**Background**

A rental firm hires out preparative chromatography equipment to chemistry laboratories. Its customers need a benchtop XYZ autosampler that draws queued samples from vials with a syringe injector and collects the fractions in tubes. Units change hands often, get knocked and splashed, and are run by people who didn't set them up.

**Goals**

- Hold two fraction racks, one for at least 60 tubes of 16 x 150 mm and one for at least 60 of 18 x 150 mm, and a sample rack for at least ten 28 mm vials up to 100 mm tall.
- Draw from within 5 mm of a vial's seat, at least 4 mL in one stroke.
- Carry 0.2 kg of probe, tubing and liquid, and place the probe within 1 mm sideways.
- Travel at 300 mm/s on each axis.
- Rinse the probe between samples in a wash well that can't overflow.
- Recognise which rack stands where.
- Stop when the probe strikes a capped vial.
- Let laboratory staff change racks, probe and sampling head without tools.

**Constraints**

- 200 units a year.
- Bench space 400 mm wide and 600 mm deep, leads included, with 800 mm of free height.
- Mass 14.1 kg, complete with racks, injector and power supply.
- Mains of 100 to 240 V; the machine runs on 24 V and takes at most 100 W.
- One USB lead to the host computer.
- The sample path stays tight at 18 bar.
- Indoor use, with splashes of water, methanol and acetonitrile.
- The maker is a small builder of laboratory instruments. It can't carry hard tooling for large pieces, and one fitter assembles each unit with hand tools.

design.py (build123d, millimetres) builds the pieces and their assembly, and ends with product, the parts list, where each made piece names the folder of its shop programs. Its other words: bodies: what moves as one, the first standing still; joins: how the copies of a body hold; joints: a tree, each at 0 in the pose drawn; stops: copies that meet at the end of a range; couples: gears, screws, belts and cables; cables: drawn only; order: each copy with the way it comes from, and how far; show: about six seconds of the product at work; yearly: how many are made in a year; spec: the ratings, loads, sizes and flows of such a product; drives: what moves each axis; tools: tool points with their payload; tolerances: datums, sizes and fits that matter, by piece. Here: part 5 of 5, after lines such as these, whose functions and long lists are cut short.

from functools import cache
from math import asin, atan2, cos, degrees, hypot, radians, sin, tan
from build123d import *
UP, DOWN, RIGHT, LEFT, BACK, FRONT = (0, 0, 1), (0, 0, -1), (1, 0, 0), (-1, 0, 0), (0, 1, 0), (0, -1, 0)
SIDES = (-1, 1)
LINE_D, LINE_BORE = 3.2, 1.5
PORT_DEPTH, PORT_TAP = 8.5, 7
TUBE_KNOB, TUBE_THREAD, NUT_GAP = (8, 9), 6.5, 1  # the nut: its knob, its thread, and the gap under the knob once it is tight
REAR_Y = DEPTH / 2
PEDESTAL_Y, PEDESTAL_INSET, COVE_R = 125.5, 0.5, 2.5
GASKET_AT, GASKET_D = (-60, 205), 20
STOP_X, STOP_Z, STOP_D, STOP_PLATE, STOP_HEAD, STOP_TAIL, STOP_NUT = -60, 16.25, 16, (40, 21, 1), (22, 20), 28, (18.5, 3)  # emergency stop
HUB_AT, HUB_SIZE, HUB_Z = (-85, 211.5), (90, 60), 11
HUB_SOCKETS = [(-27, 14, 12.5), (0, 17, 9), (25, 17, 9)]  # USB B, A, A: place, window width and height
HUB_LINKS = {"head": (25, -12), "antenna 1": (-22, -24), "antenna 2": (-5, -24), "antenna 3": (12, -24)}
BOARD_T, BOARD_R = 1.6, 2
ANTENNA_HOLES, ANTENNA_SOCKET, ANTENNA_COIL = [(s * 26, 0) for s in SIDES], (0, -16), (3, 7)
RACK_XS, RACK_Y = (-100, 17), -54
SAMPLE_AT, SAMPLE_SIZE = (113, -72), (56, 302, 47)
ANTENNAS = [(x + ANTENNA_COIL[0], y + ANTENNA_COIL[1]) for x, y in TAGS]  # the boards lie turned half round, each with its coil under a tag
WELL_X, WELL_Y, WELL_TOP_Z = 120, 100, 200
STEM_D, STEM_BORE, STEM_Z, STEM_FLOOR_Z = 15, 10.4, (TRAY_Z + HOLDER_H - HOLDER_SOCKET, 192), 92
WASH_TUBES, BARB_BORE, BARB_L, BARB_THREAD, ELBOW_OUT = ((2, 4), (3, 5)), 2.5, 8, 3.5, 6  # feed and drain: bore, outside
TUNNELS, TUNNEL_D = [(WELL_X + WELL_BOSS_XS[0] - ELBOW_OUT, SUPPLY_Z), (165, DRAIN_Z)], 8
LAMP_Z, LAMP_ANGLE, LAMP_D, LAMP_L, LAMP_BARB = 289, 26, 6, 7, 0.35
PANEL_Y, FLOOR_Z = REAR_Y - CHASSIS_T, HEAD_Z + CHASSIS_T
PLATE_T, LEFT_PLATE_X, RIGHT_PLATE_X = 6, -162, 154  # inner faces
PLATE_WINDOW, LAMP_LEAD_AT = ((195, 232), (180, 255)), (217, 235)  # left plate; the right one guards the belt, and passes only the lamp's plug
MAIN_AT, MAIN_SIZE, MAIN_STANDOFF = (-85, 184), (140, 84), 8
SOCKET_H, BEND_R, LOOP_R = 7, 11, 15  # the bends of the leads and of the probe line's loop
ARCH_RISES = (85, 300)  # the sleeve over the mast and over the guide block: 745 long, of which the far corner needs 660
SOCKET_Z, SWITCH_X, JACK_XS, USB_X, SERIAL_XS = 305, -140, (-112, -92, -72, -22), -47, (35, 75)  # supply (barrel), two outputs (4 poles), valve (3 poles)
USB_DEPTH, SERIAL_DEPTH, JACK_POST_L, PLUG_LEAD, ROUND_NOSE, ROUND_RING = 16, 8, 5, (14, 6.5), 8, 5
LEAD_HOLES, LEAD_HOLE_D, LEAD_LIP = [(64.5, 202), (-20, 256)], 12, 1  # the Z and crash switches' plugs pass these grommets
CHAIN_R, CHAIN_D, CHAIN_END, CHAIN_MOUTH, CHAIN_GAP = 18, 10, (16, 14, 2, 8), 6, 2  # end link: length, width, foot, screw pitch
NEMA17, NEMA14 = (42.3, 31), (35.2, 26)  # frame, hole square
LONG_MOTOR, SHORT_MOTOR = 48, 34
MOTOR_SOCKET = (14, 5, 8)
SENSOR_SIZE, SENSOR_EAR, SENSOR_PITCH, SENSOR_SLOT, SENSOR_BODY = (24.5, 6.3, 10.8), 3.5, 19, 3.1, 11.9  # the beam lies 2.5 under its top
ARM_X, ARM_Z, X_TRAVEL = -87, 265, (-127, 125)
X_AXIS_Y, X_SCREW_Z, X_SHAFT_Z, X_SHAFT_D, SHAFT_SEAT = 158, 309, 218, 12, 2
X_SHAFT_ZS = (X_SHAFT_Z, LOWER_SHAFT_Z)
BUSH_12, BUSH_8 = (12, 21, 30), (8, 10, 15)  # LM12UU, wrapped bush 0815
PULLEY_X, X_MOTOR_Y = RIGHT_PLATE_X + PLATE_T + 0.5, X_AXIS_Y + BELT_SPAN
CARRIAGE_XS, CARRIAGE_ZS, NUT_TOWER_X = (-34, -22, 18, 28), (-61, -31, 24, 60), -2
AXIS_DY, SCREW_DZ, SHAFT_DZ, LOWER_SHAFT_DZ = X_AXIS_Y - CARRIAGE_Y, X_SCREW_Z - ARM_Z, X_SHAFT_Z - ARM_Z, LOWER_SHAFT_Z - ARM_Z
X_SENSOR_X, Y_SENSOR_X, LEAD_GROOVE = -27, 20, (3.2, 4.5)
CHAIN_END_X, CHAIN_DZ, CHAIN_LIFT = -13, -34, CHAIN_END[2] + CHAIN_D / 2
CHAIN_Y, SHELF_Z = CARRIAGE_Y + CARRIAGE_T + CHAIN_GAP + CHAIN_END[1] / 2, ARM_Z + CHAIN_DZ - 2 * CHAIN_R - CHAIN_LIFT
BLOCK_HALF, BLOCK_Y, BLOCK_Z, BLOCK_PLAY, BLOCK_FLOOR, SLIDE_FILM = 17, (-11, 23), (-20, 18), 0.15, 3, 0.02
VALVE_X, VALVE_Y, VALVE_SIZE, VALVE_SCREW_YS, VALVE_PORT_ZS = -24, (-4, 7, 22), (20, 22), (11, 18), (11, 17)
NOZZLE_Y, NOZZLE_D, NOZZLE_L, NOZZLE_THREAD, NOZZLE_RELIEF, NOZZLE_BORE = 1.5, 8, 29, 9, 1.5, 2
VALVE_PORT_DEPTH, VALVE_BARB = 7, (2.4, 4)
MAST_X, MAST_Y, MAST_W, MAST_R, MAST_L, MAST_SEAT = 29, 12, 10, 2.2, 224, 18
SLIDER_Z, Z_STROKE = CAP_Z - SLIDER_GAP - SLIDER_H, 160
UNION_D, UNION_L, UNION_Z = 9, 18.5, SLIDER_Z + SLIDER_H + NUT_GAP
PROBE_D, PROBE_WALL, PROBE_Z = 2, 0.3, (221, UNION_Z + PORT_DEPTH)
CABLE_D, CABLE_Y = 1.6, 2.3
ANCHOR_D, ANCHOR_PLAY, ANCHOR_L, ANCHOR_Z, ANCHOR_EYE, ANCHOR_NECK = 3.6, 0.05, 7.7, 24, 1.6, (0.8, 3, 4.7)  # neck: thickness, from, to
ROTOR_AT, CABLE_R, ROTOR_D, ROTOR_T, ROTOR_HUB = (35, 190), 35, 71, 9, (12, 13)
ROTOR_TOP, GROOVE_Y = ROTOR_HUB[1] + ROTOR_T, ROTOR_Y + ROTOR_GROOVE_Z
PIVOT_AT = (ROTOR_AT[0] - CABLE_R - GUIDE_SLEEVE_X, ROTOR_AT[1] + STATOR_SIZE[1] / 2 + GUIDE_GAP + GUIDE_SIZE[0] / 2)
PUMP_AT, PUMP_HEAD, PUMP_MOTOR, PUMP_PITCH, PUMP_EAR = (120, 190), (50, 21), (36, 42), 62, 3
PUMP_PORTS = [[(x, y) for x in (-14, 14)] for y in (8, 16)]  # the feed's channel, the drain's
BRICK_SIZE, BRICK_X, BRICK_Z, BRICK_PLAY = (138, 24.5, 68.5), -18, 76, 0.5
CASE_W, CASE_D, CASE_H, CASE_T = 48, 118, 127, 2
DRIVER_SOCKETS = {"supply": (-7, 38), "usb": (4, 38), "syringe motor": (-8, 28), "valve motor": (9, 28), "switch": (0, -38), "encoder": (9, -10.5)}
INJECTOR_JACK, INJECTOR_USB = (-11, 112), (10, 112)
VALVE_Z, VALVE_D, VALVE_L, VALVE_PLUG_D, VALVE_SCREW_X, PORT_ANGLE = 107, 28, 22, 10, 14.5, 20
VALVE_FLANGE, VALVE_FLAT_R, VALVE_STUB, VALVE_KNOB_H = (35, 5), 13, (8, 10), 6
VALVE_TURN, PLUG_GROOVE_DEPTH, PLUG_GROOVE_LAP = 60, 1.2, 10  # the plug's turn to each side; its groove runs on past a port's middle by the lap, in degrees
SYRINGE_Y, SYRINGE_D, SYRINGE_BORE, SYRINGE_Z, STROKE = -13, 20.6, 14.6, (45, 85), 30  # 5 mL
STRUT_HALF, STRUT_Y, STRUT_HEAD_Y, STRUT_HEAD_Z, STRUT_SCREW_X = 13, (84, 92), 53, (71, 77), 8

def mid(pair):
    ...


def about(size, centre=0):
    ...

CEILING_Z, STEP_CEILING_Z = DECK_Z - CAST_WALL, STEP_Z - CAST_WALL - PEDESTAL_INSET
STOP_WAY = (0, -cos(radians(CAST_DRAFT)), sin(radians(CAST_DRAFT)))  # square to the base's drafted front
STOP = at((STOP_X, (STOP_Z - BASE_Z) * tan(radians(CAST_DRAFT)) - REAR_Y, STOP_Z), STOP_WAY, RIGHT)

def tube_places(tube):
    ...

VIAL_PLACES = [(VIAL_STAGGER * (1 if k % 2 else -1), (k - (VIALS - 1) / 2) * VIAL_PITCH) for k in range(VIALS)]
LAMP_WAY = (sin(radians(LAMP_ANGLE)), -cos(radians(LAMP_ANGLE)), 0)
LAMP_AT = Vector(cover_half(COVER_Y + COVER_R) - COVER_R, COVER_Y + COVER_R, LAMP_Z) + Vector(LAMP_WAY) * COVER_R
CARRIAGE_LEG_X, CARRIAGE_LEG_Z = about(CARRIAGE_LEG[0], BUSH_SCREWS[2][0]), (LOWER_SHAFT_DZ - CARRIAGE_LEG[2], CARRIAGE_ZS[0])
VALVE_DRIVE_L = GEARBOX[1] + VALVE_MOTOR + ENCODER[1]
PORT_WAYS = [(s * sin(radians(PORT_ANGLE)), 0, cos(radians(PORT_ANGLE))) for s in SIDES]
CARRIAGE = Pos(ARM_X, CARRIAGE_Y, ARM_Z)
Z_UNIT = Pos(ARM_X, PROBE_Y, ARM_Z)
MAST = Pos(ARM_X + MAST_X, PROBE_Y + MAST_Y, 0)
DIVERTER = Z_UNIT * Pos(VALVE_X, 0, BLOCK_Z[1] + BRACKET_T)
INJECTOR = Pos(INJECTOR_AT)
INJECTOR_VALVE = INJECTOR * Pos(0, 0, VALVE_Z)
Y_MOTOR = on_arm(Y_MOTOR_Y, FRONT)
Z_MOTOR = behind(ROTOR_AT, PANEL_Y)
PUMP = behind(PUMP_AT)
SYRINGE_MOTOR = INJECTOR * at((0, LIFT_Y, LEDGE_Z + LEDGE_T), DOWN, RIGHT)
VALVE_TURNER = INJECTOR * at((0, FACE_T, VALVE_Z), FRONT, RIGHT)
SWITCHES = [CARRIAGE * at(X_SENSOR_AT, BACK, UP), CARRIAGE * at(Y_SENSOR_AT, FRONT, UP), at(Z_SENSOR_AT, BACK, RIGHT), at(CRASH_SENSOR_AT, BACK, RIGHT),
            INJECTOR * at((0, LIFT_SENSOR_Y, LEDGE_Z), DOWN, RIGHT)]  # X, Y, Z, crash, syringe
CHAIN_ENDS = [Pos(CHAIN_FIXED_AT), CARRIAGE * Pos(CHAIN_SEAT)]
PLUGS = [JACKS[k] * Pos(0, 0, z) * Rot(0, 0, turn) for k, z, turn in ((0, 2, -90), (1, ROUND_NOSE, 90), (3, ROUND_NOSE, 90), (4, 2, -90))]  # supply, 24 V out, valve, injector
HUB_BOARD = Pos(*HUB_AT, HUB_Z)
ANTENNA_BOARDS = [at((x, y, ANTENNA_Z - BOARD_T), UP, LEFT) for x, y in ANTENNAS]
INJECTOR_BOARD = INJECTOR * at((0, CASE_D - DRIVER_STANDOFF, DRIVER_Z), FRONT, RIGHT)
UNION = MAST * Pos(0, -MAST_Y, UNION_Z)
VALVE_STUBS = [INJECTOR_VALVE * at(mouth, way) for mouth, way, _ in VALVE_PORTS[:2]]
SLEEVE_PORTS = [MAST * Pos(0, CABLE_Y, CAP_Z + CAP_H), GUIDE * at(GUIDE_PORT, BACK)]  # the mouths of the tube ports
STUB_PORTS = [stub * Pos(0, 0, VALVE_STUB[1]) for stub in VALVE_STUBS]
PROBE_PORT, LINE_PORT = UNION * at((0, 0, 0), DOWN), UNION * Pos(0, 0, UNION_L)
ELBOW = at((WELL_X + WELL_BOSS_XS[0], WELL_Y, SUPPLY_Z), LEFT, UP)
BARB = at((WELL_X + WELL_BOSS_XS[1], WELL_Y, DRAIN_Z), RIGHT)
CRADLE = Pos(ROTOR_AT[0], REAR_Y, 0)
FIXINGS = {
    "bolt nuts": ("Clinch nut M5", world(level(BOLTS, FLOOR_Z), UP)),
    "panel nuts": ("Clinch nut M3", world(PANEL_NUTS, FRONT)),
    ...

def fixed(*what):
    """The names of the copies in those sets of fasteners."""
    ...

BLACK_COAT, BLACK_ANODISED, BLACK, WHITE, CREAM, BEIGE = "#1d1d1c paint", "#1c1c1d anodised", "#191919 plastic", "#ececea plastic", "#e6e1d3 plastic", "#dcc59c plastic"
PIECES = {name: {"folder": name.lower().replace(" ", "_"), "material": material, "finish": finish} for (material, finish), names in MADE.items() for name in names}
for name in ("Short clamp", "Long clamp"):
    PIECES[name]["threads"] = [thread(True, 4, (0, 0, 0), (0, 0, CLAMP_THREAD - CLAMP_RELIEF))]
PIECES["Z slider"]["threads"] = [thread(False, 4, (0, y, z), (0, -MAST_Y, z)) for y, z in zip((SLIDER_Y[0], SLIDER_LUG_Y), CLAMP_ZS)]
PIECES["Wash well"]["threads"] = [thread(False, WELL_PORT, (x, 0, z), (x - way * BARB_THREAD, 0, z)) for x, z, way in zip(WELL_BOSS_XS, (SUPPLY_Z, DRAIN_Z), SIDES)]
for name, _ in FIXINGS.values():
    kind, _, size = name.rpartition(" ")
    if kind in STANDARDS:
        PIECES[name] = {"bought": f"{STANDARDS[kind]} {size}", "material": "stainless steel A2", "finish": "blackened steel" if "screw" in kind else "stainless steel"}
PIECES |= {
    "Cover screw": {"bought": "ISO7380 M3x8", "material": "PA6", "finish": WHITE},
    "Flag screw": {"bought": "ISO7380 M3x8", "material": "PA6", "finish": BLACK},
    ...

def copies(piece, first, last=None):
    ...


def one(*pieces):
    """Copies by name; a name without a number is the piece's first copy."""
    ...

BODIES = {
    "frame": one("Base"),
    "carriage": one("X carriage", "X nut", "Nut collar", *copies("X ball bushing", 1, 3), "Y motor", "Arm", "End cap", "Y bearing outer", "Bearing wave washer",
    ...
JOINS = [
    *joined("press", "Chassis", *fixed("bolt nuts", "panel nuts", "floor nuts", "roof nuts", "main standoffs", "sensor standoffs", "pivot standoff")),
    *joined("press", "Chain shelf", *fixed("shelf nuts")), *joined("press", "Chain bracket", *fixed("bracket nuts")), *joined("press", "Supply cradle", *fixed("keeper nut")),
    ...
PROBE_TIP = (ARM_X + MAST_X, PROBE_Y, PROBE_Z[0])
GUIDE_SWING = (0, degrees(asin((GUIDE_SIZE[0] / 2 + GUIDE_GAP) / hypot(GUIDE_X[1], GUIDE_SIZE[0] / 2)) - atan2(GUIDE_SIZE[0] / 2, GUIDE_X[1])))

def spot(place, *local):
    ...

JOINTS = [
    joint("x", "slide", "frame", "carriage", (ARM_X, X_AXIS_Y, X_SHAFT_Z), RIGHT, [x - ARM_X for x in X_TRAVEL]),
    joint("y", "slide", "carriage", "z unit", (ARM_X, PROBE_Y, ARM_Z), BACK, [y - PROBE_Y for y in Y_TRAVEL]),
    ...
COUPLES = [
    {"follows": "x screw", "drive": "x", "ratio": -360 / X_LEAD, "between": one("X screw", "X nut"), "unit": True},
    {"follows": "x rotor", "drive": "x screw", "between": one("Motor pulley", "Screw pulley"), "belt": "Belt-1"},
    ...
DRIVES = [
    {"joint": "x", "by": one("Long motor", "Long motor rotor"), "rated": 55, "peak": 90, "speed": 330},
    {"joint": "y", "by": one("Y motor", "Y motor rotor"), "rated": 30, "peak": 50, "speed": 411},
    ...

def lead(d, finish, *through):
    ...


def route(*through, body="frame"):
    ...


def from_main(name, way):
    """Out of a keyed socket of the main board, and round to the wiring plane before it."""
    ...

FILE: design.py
def to_panel(x, depth):
    """Up the wiring plane, and back into a socket of the rear panel."""
    return route(((x, WIRING_Y - 2, SOCKET_Z - BEND_R), UP), ((x, REAR_Y - depth, SOCKET_Z), BACK))


def from_driver(name, way):
    start_at = Vector(spot(INJECTOR_BOARD, *DRIVER_SOCKETS[name], BOARD_T + SOCKET_H))
    return route((start_at, FRONT), (start_at + (Vector(FRONT) + Vector(way)) * BEND_R, way))


def motor_socket(place, length):
    return spot(place, 0, -NEMA17[0] / 2 - MOTOR_SOCKET[1], MOTOR_SOCKET[2] / 2 - length)


def plug_lead(k):
    return spot(PLUGS[k], PLUG_LEAD[0], 0, PLUG_LEAD[1])


def beside(through, dx, dy=0):
    return [(body, Vector(point) + Vector(dx, dy, 0), way) for body, point, way in through]


def bundled(inward, dy=0):
    """Over the arch, beside the sleeve."""
    return [*beside(ARCH[:1], inward, dy), *beside(ARCH[1:], -inward, -dy)]


def harness(dy):
    """From the diverter valve under the block, and up beside the mast."""
    loop = [(spot(Z_UNIT, x, 15, z), way) for x, z, way in ((-48, 10, DOWN), (-15, BLOCK_Z[0] - 5.5, RIGHT), (32, BLOCK_Z[0] - 5.5, RIGHT), (53, 2, UP))]
    rise = [(spot(Z_UNIT, 41, 16, z), UP) for z in (170, 235)]
    return route(*[(Vector(point) + Vector(0, dy, 0), way) for point, way in loop + LEAD_SLEEVE + rise], body="z unit")


WIRING_Y = REAR_Y - MAIN_STANDOFF - BOARD_T - SOCKET_H - BEND_R
LEAD, RED, GREY, TUBING = "black rubber", "#b02020 plastic", "#77797a plastic", "clear"
CHAIN_MOUTHS = [Vector(spot(place, CHAIN_END[0] / 2 + CHAIN_MOUTH, 0, CHAIN_LIFT)) for place in CHAIN_ENDS]
CHAIN_TAILS = [mouth - Vector(CHAIN_MOUTH + 3, 0, 0) for mouth in CHAIN_MOUTHS]
CHAIN_SPARE = (X_TRAVEL[1] - ARM_X + 1) / 2  # at the right end of the travel its bend reaches the carriage's link, 4 short of the plate
CHAIN_BEND = Vector(CHAIN_MOUTHS[1].X + CHAIN_SPARE, CHAIN_Y, CHAIN_MOUTHS[0].Z + CHAIN_R)
CAP_TOP, GUIDE_TOP, UNION_TOP = [Vector(spot(port, 0, 0, NUT_GAP + TUBE_KNOB[1])) for port in (*SLEEVE_PORTS, LINE_PORT)]
CAP_FLOOR, GUIDE_FLOOR, UNION_FLOOR = [spot(port, 0, 0, -PORT_DEPTH) for port in (*SLEEVE_PORTS, LINE_PORT)]
ARCH = [("z unit", CAP_TOP + Vector(0, 0, ARCH_RISES[0]), UP), ("frame", GUIDE_TOP + Vector(0, 0, ARCH_RISES[1]), DOWN)]
SLEEVE = [("z unit", CAP_FLOOR, UP), ("z unit", CAP_TOP, UP), *ARCH, ("guide", GUIDE_TOP, DOWN), ("guide", GUIDE_FLOOR, DOWN)]
LOOP_TOP = UNION_TOP + Vector(-LOOP_R, 0, LOOP_R)
LOOP_FOOT = LOOP_TOP + Vector(-3 * LOOP_R, 0, -Z_STROKE / 2)  # at half the stroke, so the loop is as long with the probe down as up
BRICK_END, USB_LEAD_Y = Vector(spot(CRADLE, BRICK_X + BRICK_SIZE[0] / 2, 14, BRICK_Z + BRICK_SIZE[2] / 2)), REAR_Y + 37
WOUND = [((ROTOR_AT[0] - CABLE_R * cos(a), GROOVE_Y, ROTOR_AT[1] - CABLE_R * sin(a)), (sin(a), 0, -cos(a))) for a in map(radians, range(0, 281, 35))]
Y_LEAD_X = CARRIAGE_XS[3] - LEAD_GROOVE[1] + 1
LEAD_SLEEVE = [(spot(Z_UNIT, x, 16, z), (-0.1, 0, 1)) for x, z in ((52, 32), (46, 92))]

# Rails. 24 V, 5 A from the supply, through the rocker switch and a 5 A fuse: X, Y and Z drivers (1.5, 1.2 and 1.5 A a phase), wash pump
# (0.35 A), diverter valve (0.13 A) and, behind a 2 A fuse, two outputs, of which one feeds the injector (1.2 and 0.8 A a phase).
# The rocker switch cuts all drives: on the rear panel the supply's plug enters only the inlet, and the valve's plug only its own socket.
# So does the emergency stop, whose contacts break the coil of a relay on the main board. A second relay, fed through the first, shorts the Z motor's windings when the 24 V goes or the stop is pressed.
# 5 V, 1 A from the main board's converter: controller, four optical switches, lamp, serial ports. 5 V, 0.5 A from the host's USB: hub and antennas.
# Main board: J2 X motor, J3 Y motor (through the chain), J4 Z motor, J5 pump, J6 diverter, J7 to J10 X, Y, Z and crash switches, J11 lamp, J12 emergency stop.
# Injector board: J2 syringe motor, J3 valve motor, J4 syringe switch, J6 valve encoder. No other axis has an encoder, and none a brake.
CABLES = [
    # supply to socket, socket to switch, switch and return to the main board
    lead(3.5, LEAD, *route((BRICK_END, RIGHT), (BRICK_END + Vector(11, 11, 0), BACK), (BRICK_END + Vector(0, 22, 0), LEFT), (BRICK_END + Vector(-BRICK_SIZE[0], 18, 15), LEFT),
                           ((JACK_XS[0], plug_lead(0)[1], 200), UP), (plug_lead(0), UP))),
    lead(1.8, RED, *route(((JACK_XS[0], REAR_Y - 13, SOCKET_Z + 2), FRONT), ((mid((JACK_XS[0], SWITCH_X)), WIRING_Y, SOCKET_Z + 2), LEFT), ((SWITCH_X + 3, REAR_Y - 17.1, SOCKET_Z), BACK))),
    lead(1.8, RED, *beside(from_main("supply", UP), -2), *to_panel(SWITCH_X - 3, 17.1)),
    lead(1.8, LEAD, *beside(from_main("supply", UP), 2), *to_panel(JACK_XS[0], 13)),
    # main board to the rear panel
    *[lead(2.5, LEAD, *from_main(name, UP), *to_panel(x, 13)) for name, x in zip(("output 1", "output 2", "diverter"), JACK_XS[1:])],
    lead(3, GREY, *from_main("usb", UP), *to_panel(USB_X, USB_DEPTH)),
    *[lead(2.5, GREY, *from_main(name, UP), *to_panel(x, SERIAL_DEPTH)) for name, x in zip(("serial 1", "serial 2"), SERIAL_XS)],
    # X motor, Z motor, pump, Z switch, crash switch, lamp
    lead(3, LEAD, *from_main("x motor", RIGHT), *route(((30, WIRING_Y, 225), RIGHT), ((82, 228, 280), UP), ((RIGHT_PLATE_X - LONG_MOTOR, X_MOTOR_Y + 24, X_SCREW_Z), RIGHT))),
    lead(3, LEAD, *from_main("z motor", DOWN), *route(((10, 205, 147), RIGHT), (motor_socket(Z_MOTOR, LONG_MOTOR), UP))),
    lead(2.5, RED, *from_main("pump", RIGHT), *route(((40, WIRING_Y, 152), RIGHT), ((PUMP_AT[0] - 20, WIRING_Y, 152), RIGHT), ((PUMP_AT[0], WIRING_Y, PUMP_AT[1] - PUMP_MOTOR[0] / 2), UP))),
    lead(1.8, GREY, *from_main("z switch", RIGHT), *route(((42, WIRING_Y, 219), RIGHT), ((LEAD_HOLES[0][0], 236, LEAD_HOLES[0][1]), BACK), ((LEAD_HOLES[0][0], 244, LEAD_HOLES[0][1]), BACK),
                                                         ((LEAD_HOLES[0][0] + 2, 251, ROTOR_AT[1] + SENSOR_SIZE[1] / 2), DOWN))),
    lead(1.8, GREY, *from_main("crash switch", UP), *route(((LEAD_HOLES[1][0], 236, LEAD_HOLES[1][1]), BACK), ((LEAD_HOLES[1][0], 244, LEAD_HOLES[1][1]), BACK),
                                                          ((LEAD_HOLES[1][0], 251, PIVOT_AT[1] + SENSOR_SIZE[1] / 2), DOWN))),
    lead(1.8, GREY, *from_main("lamp", RIGHT), *route(((60, WIRING_Y, 228), RIGHT), *[((x, *LAMP_LEAD_AT), RIGHT) for x in (RIGHT_PLATE_X - 2, PULLEY_X + 1)], ((168, 195, 245), FRONT), ((167, 150, 262), (0, -1, 0.4)),
                                                     ((LAMP_AT.X - 2.5, LAMP_AT.Y + 5, LAMP_Z - LAMP_D / 2), UP))),
    # Y motor, X switch and Y switch: to the shelf, through the cable chain, and on over the carriage
    *[lead(d, finish, *from_main(name, FRONT)[:1], *route((CHAIN_TAILS[0] + Vector(-30, 9, -4), (1, -0.7, 0.4)), (CHAIN_TAILS[0], RIGHT)))
      for name, d, finish in (("y motor", 3, LEAD), ("x switch", 1.8, GREY), ("y switch", 1.8, GREY))],
    lead(CHAIN_D - 0.5, "#151515 plastic", *route((CHAIN_TAILS[0], RIGHT), *[(CHAIN_BEND + Vector(out) * CHAIN_R, way) for out, way in ((DOWN, RIGHT), (RIGHT, UP), (UP, LEFT))]),
         ("carriage", CHAIN_TAILS[1], LEFT)),

    lead(3, LEAD, *route((CHAIN_TAILS[1], (-1, 1, 0)), (Vector(motor_socket(Y_MOTOR, SHORT_MOTOR)) + Vector(-14, -1, -11), (1, 0.4, -0.2)), (motor_socket(Y_MOTOR, SHORT_MOTOR), UP), body="carriage")),
    lead(1.8, GREY, *route((CHAIN_TAILS[1], LEFT), (spot(SWITCHES[0], SENSOR_BODY / 2, 0, 8), (-0.6, 0, -1)), body="carriage")),
    lead(1.8, GREY, *route((CHAIN_TAILS[1], (-1, 1, 0)), (spot(CARRIAGE, -10, 54, -33), (1, 1, 0)), (spot(CARRIAGE, 10, 56, -30), RIGHT), (spot(CARRIAGE, Y_LEAD_X, 46, -12), UP), (spot(CARRIAGE, Y_LEAD_X, 36, 0), FRONT),
                           (spot(CARRIAGE, Y_LEAD_X, -1, 0), FRONT), body="carriage")),
    # main board through the gasket to the emergency stop
    lead(3, LEAD, *from_main("stop", DOWN)[:1], *route(*[((GASKET_AT[0] + 4, GASKET_AT[1], z), DOWN) for z in (FLOOR_Z + 2, STEP_CEILING_Z)], ((GASKET_AT[0] + 4, 150, 25), (0, -1, -0.2)),
                                                       ((GASKET_AT[0] + 4, 90, 15), FRONT), (spot(STOP, 0, 0, STOP_PLATE[2] - STOP_TAIL), FRONT))),
    # main board through the gasket to the hub board, and on to the antennas
    lead(3, GREY, *from_main("hub", DOWN)[:1], *route(((*GASKET_AT, FLOOR_Z + 2), DOWN), ((*GASKET_AT, STEP_CEILING_Z), DOWN), (spot(HUB_BOARD, *HUB_LINKS["head"], BOARD_T + SOCKET_H), DOWN))),
    *[lead(2, GREY, *route((spot(HUB_BOARD, *HUB_LINKS[f"antenna {k}"], BOARD_T + SOCKET_H), UP), (spot(HUB_BOARD, HUB_LINKS[f"antenna {k}"][0], -45, 16), FRONT),
                           ((x - 25 * (k > 1), 135, 13), (k > 1, -1, 0)), (spot(board, *ANTENNA_SOCKET, BOARD_T + 3), FRONT)))
      for k, ((x, _), board) in enumerate(zip(ANTENNAS, ANTENNA_BOARDS), 1)],
    # USB from the hub to the head and to the injector; 24 V to the injector
    lead(3.5, LEAD, *route(((HUB_AT[0] + HUB_SOCKETS[2][0], REAR_Y - 2, HUB_Z + 5), BACK), ((HUB_AT[0] + HUB_SOCKETS[2][0], USB_LEAD_Y, 50), UP), ((USB_X, USB_LEAD_Y, SOCKET_Z - 30), UP),
                           ((USB_X, REAR_Y - 4, SOCKET_Z), FRONT))),
    lead(3.5, LEAD, *route(((HUB_AT[0] + HUB_SOCKETS[1][0], REAR_Y - 2, HUB_Z + 5), BACK), ((HUB_AT[0] + HUB_SOCKETS[1][0], USB_LEAD_Y, 50), UP),
                           (spot(INJECTOR, INJECTOR_USB[0], CASE_D + 16, 0), UP), (spot(INJECTOR, INJECTOR_USB[0], CASE_D + 16, INJECTOR_USB[1] - 16), UP),
                           (spot(INJECTOR, INJECTOR_USB[0], CASE_D - 4, INJECTOR_USB[1]), FRONT))),
    lead(3.5, LEAD, *route((plug_lead(1), UP), (spot(INJECTOR, INJECTOR_JACK[0], CASE_D + 8.5, 5), UP), (plug_lead(3), UP))),
    # inside the injector
    *[lead(2.2, LEAD, *from_driver(name, UP), *route((spot(INJECTOR, x, CASE_D - depth, z), BACK))) for name, (x, z), depth in (("supply", INJECTOR_JACK, 13), ("usb", INJECTOR_USB, USB_DEPTH))],
    lead(3, LEAD, *from_driver("syringe motor", UP)[:1], *route((motor_socket(SYRINGE_MOTOR, SHORT_MOTOR), FRONT))),
    lead(3, LEAD, *from_driver("valve motor", UP), *route((spot(VALVE_TURNER, 3, 0, -VALVE_DRIVE_L - MOTOR_SOCKET[1]), FRONT))),
    lead(1.8, GREY, *from_driver("encoder", UP)[:1], *route((spot(INJECTOR, 16, STRUT_Y[1] + 2, 60), UP), (spot(INJECTOR, 8, STRUT_Y[1] - 4, VALVE_Z - 12), (-0.6, -0.3, 1)),
                                                           (spot(VALVE_TURNER, -3, 0, -VALVE_DRIVE_L - MOTOR_SOCKET[1]), FRONT))),
    lead(1.8, GREY, *from_driver("switch", UP)[:1], *route((spot(INJECTOR, STRUT_HALF + 4, mid(STRUT_Y), 27), FRONT), (spot(SWITCHES[4], SENSOR_BODY / 2, 0, 8), (-1, 0, 0.5)))),
    # the PEEK push cable from the slider to the rotor's groove, and its sleeve
    lead(CABLE_D, BEIGE, ("slider", spot(MAST, 0, CABLE_Y, SLIDER_Z + ANCHOR_Z), UP), *SLEEVE, ("frame", (ROTOR_AT[0] - CABLE_R, GROOVE_Y, ROTOR_AT[1] + 8), DOWN),
         ("z rotor", (ROTOR_AT[0] - CABLE_R, GROOVE_Y, ROTOR_AT[1]), DOWN)),
    lead(CABLE_D, BEIGE, *route(*WOUND, body="z rotor")),  # its wound end, under the clamp; it turns with the rotor
    lead(LINE_D, "#dcdcd8 plastic", *SLEEVE),  # each end stands on its port's floor, in a ferrule
    # the two cores of the diverter's lead loop under the block, and follow the sleeve to its plug
    *[lead(1.8, "#2a2a2a plastic", *route((spot(DIVERTER, -VALVE_SIZE[0] / 2, 15 + dy, 10), LEFT), body="z unit"), *harness(dy), *bundled(3.5, dy),
           ("frame", Vector(plug_lead(2)) + Vector(0, dy, 0), DOWN)) for dy in about(1.8)],
    lead(6, WHITE, *route(*LEAD_SLEEVE, body="z unit")),  # its marker sleeve
    lead(8, "#2a2a2a plastic", *route(*[(spot(Z_UNIT, 41.5, 16, z), UP) for z in about(5, 164)], body="z unit")),  # the tie round it and the diverter's lines
    # the diverter's feed and waste lines go with it, and leave for the host behind the base
    *[lead(VALVE_BARB[0], TUBING, *route((spot(DIVERTER, -VALVE_SIZE[0] / 2 - VALVE_BARB[1], NOZZLE_Y, z), LEFT), body="z unit"), *harness(dy), *bundled(2, dy),
           *route(((dy / 2 - 25, USB_LEAD_Y + 4, 300), DOWN), ((dy / 2 - 25, USB_LEAD_Y + 4, 20), DOWN), ((dy / 2 - 45, USB_LEAD_Y + 4 + dy, 2), LEFT)))
      for z, dy in zip(VALVE_PORT_ZS, (-3, 3))],
    # The probe line has a ferrule at each end. It is tied into the wrap, and a loop beside the mast gives it the Z stroke.
    lead(LINE_D, TUBING, *route((UNION_FLOOR, UP), (UNION_TOP, UP), (LOOP_TOP, LEFT), body="slider"),
         *route((LOOP_FOOT, LEFT), (LOOP_FOOT + Vector(-LOOP_R, 0, LOOP_R), UP), body="z unit"), *bundled(-1.5, -3),
         *route((spot(INJECTOR, -20, 70, CASE_H + 45), FRONT), *[(spot(STUB_PORTS[0], 0, 0, z), -Vector(PORT_WAYS[0])) for z in (16, -PORT_DEPTH)])),
    lead(11, "#161616 plastic", *bundled(1)),  # the braided wrap round all that goes over the arch
    # Wash tubes, through the riser: the pump's inner channel feeds the well with 0.4 mL a turn, and its outer one drains 0.9.
    # Their other ends take the user's solvent and waste lines.
    *[lead(d, TUBING, *route((first, way), ((x, PEDESTAL_Y - 2, z), BACK), ((x, REAR_Y + 1, z), BACK), ((x, REAR_Y + 16, z + 24), UP), (spot(PUMP, port[0], -PUMP_HEAD[0] / 2 - 4, port[1]), UP)))
      for (x, z), (_, d), first, way, port in zip(TUNNELS, WASH_TUBES, (spot(ELBOW, 0, BARB_L + 4, ELBOW_OUT), spot(BARB, 0, 0, BARB_L)), (BACK, RIGHT), (PUMP_PORTS[0][1], PUMP_PORTS[1][0]))],
]


def put(way, travel, *names, **more):
    return {"put": [n if n.startswith("@") else one(n)[0] for n in names], "from": list(way), "travel": travel, **more}


def start(*names):
    return {"put": one(*names)}


def fix(*what, travel=40):
    """One step for each set of screws, driven in along their axis."""
    return [put([round(v, 4) for v in FIXINGS[key][1][0].z_axis.direction], travel, *fixed(key)) for key in what]


def group(name, *steps):
    return {"group": name, "steps": list(steps)}


def fitting(way, ferrule, nut):
    return [put([round(v, 4) for v in way], 20, name) for name in (ferrule, nut)]


def rack_steps(k, tube, ties):
    ends = (2 * k - 1, 2 * k)
    return group(f"rack {tube}", start(f"Lower deck {tube}"), put(UP, 20, *copies("Rack end", *ends)), put(UP, 20, f"Rack handle-{k}"), put(UP, 20, f"Top deck {tube}"),
                 group(f"tagged foot {tube}", start(f"Rack foot-{ends[1]}"), put(UP, 20, f"Rack tag-{k}")), put(DOWN, 20, f"@tagged foot {tube}"),
                 put(DOWN, 20, f"Rack foot-{ends[0]}"), *fix(ties, travel=110))


ORDER = [
    group("shelf", start("Chain shelf"), *fix("shelf nuts", travel=5), put(UP, 20, "Chain end"), *fix("fixed chain end")),
    group("x unit", start("X carriage"),
          put(LEFT, 40, "X ball bushing"), put(RIGHT, 40, *copies("X ball bushing", 2, 3)), *fix("bushings"),
          group("chain seat", start("Chain bracket"), *fix("bracket nuts", travel=5), put(UP, 20, "Chain end-2"), *fix("moving chain end")),
          put(BACK, 20, "@chain seat"), *fix("chain bracket"),
          group("y bearing", start("Y bearing housing"), put(FRONT, 20, "Y thrust bearing inner", "Y thrust bearing outer"), put(FRONT, 10, "Y circlip")), put(BACK, 50, "@y bearing"),
          group("y screw", start("Y screw", "Y nut"), put(FRONT, 230, "Y runner"), *fix("y nut"), put(FRONT, 20, "Y bearing inner", "Y bearing outer")),
          put(FRONT, 30, "@y screw"), put(BACK, 50, "Y lock nut"),
          group("y drive", start("Y motor", "Y motor rotor"), put(FRONT, 30, "Y coupling"), *fix("coupling rear")), put(BACK, 50, "@y drive"), *fix("y motor", "coupling front"),
          put(BACK, 20, "Home switch"), put(FRONT, 20, "Home switch-2"), *fix("x switch", "y switch"),
          put(FRONT, 400, "Arm"), *fix("arm side", "arm top"), put(FRONT, 20, "Bearing wave washer"), put(FRONT, 20, "End cap"), *fix("end cap"),
          put(RIGHT, 150, "X screw", "X nut"), put(RIGHT, 260, "Nut collar"), *fix("collar"), put(RIGHT, 300, *copies("Guide shaft", 1, 2))),
    group("left end", start("Left plate"), put(LEFT, 20, "X bearing inner", "X bearing outer"), put(RIGHT, 20, "Home flag"), *fix("x flag")),
    group("right end", start("Right plate"), put(RIGHT, 20, "X bearing inner-2", "X bearing outer-2"), put(LEFT, 15, "Plate grommet"),
          put(LEFT, 30, "Long motor", "Long motor rotor"), *fix("x motor"), put(RIGHT, 20, "Motor pulley"), *fix("motor pulley")),
    group("head", start("Chassis"),
          *fix("bolt nuts", "panel nuts", "floor nuts", "roof nuts", travel=10), put(BACK, 15, *fixed("main standoffs")),
          put(FRONT, 20, *fixed("pivot standoff", "sensor standoffs")), put(UP, 10, "Cable gasket"), put(BACK, 10, *copies("Lead grommet", 1, 2)),
          put(FRONT, 130, "Main board"), *fix("main board"),
          put(BACK, 30, "Power switch", "USB socket", "DC socket", *copies("Output socket", 1, 2), "Valve socket", *copies("Serial socket", 1, 2)),
          put(FRONT, 20, *copies("Socket nut", 1, 4)), *fix("jack posts", "jack nuts", travel=15),
          put(FRONT, 130, "Long motor-2", "Long motor rotor-2"), *fix("z motor"), put(BACK, 20, "Home switch-3", "Home switch-4"), *fix("z switch", "crash switch"),
          group("z rotor", start("Z rotor"), put(FRONT, 20, "Rotor hub"), *fix("rotor hub"), put(BACK, 20, "Vane pin"), put(BACK, 20, "Cable clamp")), put(BACK, 30, "@z rotor"), *fix("z rotor"),
          group("cradle", start("Supply cradle"), *fix("keeper nut", travel=5)), put(DOWN, 40, "@cradle"),
          group("stator", start("Z stator"), put(BACK, 20, "Stator liner"), *fix("liner")), put(BACK, 30, "@stator"), *fix("stator"),
          group("guide", start("Guide block"), put(FRONT, 20, "Vane pin-2"), *fitting(UP, "Ferrule-2", "Sleeve nut-2")), put(BACK, 30, "@guide"), put(BACK, 10, "Pivot wave washer"), put(BACK, 30, "Pivot screw"),
          put(BACK, 60, "Wash pump", "Pump rotor", "Pump shoe"), *fix("pump"),
          {"put": ["@shelf"], "path": [[0, 0, 8], [0, -80, 0]]}, *fix("shelf"),
          put(LEFT, 30, "@left end"), put(RIGHT, 350, "@x unit"), put(RIGHT, 80, "@right end"),
          *fix("shaft left", "shaft right", "plates from below", "plates from behind", "plates from above"),
          put(LEFT, 10, "X washer"), put(FRONT, 15, "X clip"), put(RIGHT, 20, "X washer-2"), put(RIGHT, 20, "Screw pulley"), *fix("screw pulley"),
          {"put": ["Belt-1"], "in_place": "wound"},  # an endless belt, looped over the pulleys with the motor slid forward
          put(LEFT, 20, *copies("Short cover post", 1, 2)), put(RIGHT, 20, *copies("Long cover post", 1, 2)),
          put(FRONT, 400, "Splash shield"), *fix("shield"),
          group("cover", start("Cover"), put(LAMP_WAY, 20, "Lamp")), put(FRONT, 500, "@cover"), *fix("cover left", "cover right", "injector posts")),
    group("bottom", start("Bottom plate"), put(DOWN, 10, *fixed("hub standoffs")), {"put": ["Hub board-1"], "path": [[0, -6, 0], [0, 0, 30]]}, *fix("hub board")),
    group("tray", start("Tray"), put(UP, 20, "Well holder"), *fix("well holder")),
    group("well", start("Wash well"), put(LEFT, 10, "Supply elbow"), put(RIGHT, 10, "Drain barb"), put(DOWN, 10, "Well ring")),
    group("z unit", start("Y block"), {"put": copies("Gib wave spring", 1, 2), "path": [[0, 0, 5], [0, -50, 0]]}, {"put": ["Y gib-1"], "path": [[0, 0, 8], [0, -50, 0]]},
          put(LEFT, 30, *copies("Gib clip", 1, 2)), put(UP, 30, "Mast"), *fix("mast"), put(BACK, 20, "Home flag-2"), *fix("y flag"),
          group("slider", start("Z slider"), put(BACK, 20, "Cable anchor")), put(UP, 60, "@slider"), put(UP, 20, "Mast cap"), *fix("mast cap"), *fitting(UP, "Ferrule", "Sleeve nut")),
    group("probe", start("Probe"), put(UP, 30, "Probe nut"), put(UP, 20, "Probe ferrule"), put(UP, 20, "Probe union"), *fitting(UP, "Ferrule-3", "Line nut")),
    group("diverter", start("Valve bracket"), put(UP, 20, "Diverter body", "Diverter coil"), *fix("diverter"), put(DOWN, 20, "Nozzle")),
    group("injector", start("Injector face"),
          put(BACK, 30, "Valve motor", "Valve motor rotor"), *fix("valve motor"),
          group("valve", start("Injector valve", "Valve liner", "Valve plug", *copies("Valve stub", 1, 2)),
                *fitting(PORT_WAYS[0], "Ferrule-4", "Valve fitting"), *fitting(PORT_WAYS[1], "Ferrule-5", "Valve fitting-2"),
                put(DOWN, 20, "Syringe barrel", "Syringe cap", "Syringe plunger", "Plunger tip")),
          group("lift", start("Motor ledge"), put(UP, 70, "Syringe motor", "Syringe screw"), *fix("syringe motor"), put(DOWN, 20, "Home switch-5"), *fix("syringe switch"),
                group("plunger carriage", start("Plunger carriage"), put(DOWN, 20, "Plunger bush"), put(UP, 20, "Plunger bush-2"), put(BACK, 20, "Vane pin-3")),
                put(DOWN, 80, "@plunger carriage"), put(DOWN, 50, "Syringe nut"), *fix("syringe nut"),
                put(BACK, 50, "Ledge strut"), *fix("strut"), put(DOWN, 90, "Guide rod")),
          put(BACK, 90, "@lift"), *fix("ledge"), put(FRONT, 40, "@valve"), *fix("valve", "plunger"), put(DOWN, 30, "Injector sole"), *fix("injector face", "strut foot", "guide rod"),
          group("back", start("Injector back"), *fix("back nuts", travel=10), put(BACK, 10, *fixed("driver standoffs")), put(FRONT, 30, "Injector board"), *fix("injector board"),
                put(BACK, 30, "DC socket-2", "USB socket-2"), put(FRONT, 20, "Socket nut-5")),
          put(BACK, 40, "@back"), *fix("injector back"), put(LEFT, 20, "Injector side"), *fix("case left"), put(RIGHT, 60, "Injector case"), *fix("case right")),
    rack_steps(1, 16, "left rack"),
    rack_steps(2, 18, "right rack"),
    group("tag holder", start("Tag holder"), put(UP, 20, "Rack tag-3")),
    group("sample rack", start("Sample rack"), put(DOWN, 30, "@tag holder"), *fix("tag holder")),
    start("Base"), put(UP, 20, *copies("Dowel", 1, 4), "Base gasket"), put(UP, 20, *copies("Antenna pane", 1, 3)), put(DOWN, 40, *copies("Antenna board", 1, 3)), *fix("antennas"),
    put(STOP_WAY, 40, "Stop plate", "Stop button"), put([-v for v in STOP_WAY], 40, "Stop nut"),
    put(UP, 20, "Riser"), put(BACK, 130, *copies("Tunnel liner", 1, 2)), put(UP, 40, "@head"), *fix("head", travel=80),
    put(DOWN, 40, "@bottom"), put(DOWN, 10, *copies("Foot", 1, 4)), *fix("feet"), *fix("levelling", travel=140),
    put(UP, 30, "@tray"), put(UP, 40, "@well"),
    put(FRONT, 230, "@z unit"), put(UP, 70, "@diverter"), put(UP, 30, *copies("Block thumbscrew", 1, 2)),
    put(UP, 300, "@probe"), put(FRONT, 20, "Short clamp", "Long clamp"),
    put(UP, 30, "@injector"), *fix("injector"),
    put(LEFT, 160, "Power supply"), *fix("keeper"), put(BACK, 20, *copies("DC plug", 1, 2), "Output plug", "Diverter plug"),
    *[{"put": [f"@{rack}"], "path": [[0, 0, 15], [0, -380, 0]]} for rack in ("rack 16", "rack 18", "sample rack")],
]


def over(x, y):
    """Joint values that bring the probe over a place."""
    return {"x": x - PROBE_TIP[0], "y": y - PROBE_TIP[1]}


VIAL = [SAMPLE_AT[k] + VIAL_PLACES[1][k] for k in (0, 1)]
FRACTION = (RACK_XS[0] + tube_places(16)[0][0] - VALVE_X + MAST_X, RACK_Y + tube_places(16)[0][1] - NOZZLE_Y)

SHOW = [
    {"move": over(*VIAL), "seconds": 1},
    {"move": {"z": -Z_STROKE, "valve": VALVE_TURN}, "seconds": 0.6},
    {"move": {"syringe": -STROKE}, "seconds": 1.5},
    {"move": {"z": 0, "valve": -VALVE_TURN}, "seconds": 0.6},
    {"move": over(WELL_X, WELL_Y), "seconds": 0.9},
    {"move": {"z": STEM_FLOOR_Z + 10 - PROBE_Z[0]}, "seconds": 0.5},
    {"move": {"wash pump": 1800, "syringe": 0}, "seconds": 1.5},
    {"move": {"wash pump": 2400, "z": 0}, "seconds": 0.5},
    {"move": {"wash pump": 3600, **over(*FRACTION)}, "seconds": 1},
]

FLOWS = [
    {"of": "water", "bar": 18, "in": spot(MAST, 0, -MAST_Y, PROBE_Z[0] + 1), "out": spot(UNION, 0, 0, UNION_L / 2), "bore": 1},
    {"of": "water", "bar": 0, "in": spot(ELBOW, 0, BARB_L, ELBOW_OUT), "out": spot(BARB, 0, 0, BARB_L - 2), "bore": 2},
    *[{"of": "water", "bar": 18, "in": spot(INJECTOR_VALVE, 0, SYRINGE_Y, -VALVE_FLAT_R), "out": spot(stub, 0, 0, 0),
       "open": {"valve": turn}, "shut": {"valve": -turn}, "bore": 1} for stub, turn in zip(VALVE_STUBS, (VALVE_TURN, -VALVE_TURN))],
]

SHAFT_POSITION = 0.04  # of the lower X shaft's bores from the upper one's, so that the bushings run free


def shaft_bores(face, x, y, zs):
    """From a point on the face that the bores stand on, and one on the skin of each."""
    upper, lower = [[x, y, z] for z in zs]
    return {"datums": [list(face), upper], "features": [{"at": lower, "size": "H7", "position": SHAFT_POSITION}]}


TOLERANCES = {
    "X carriage": shaft_bores((CARRIAGE_XS[3], AXIS_DY, CARRIAGE_ZS[1]), mid(CARRIAGE_LEG_X), AXIS_DY + BUSH_12[1] / 2, (SHAFT_DZ, LOWER_SHAFT_DZ)),
    **{plate: shaft_bores((0, X_AXIS_Y, ARM_Z), s * SHAFT_SEAT / 2, X_AXIS_Y + X_SHAFT_D / 2, X_SHAFT_ZS) for plate, s in zip(("Left plate", "Right plate"), SIDES)},
}

product = {
    "name": "XYZ autosampler with syringe injector",
    "yearly": 200,
    "pieces": PIECES,
    "bodies": BODIES,
    "joins": JOINS,
    "joints": JOINTS,
    "stops": [{"joint": "crash", "at": angle, "between": one("Guide block", "Z stator")} for angle in GUIDE_SWING],
    "couples": COUPLES,
    "drives": DRIVES,
    "tools": [{"on": "Probe-1", "at": list(PROBE_TIP), "payload_kg": 0.2}],
    "cables": CABLES,
    "order": ORDER,
    "show": SHOW,
    "tolerances": TOLERANCES,
    "spec": {"grams": 14100, "volts": 24, "watts": 100, "flows": FLOWS},
}
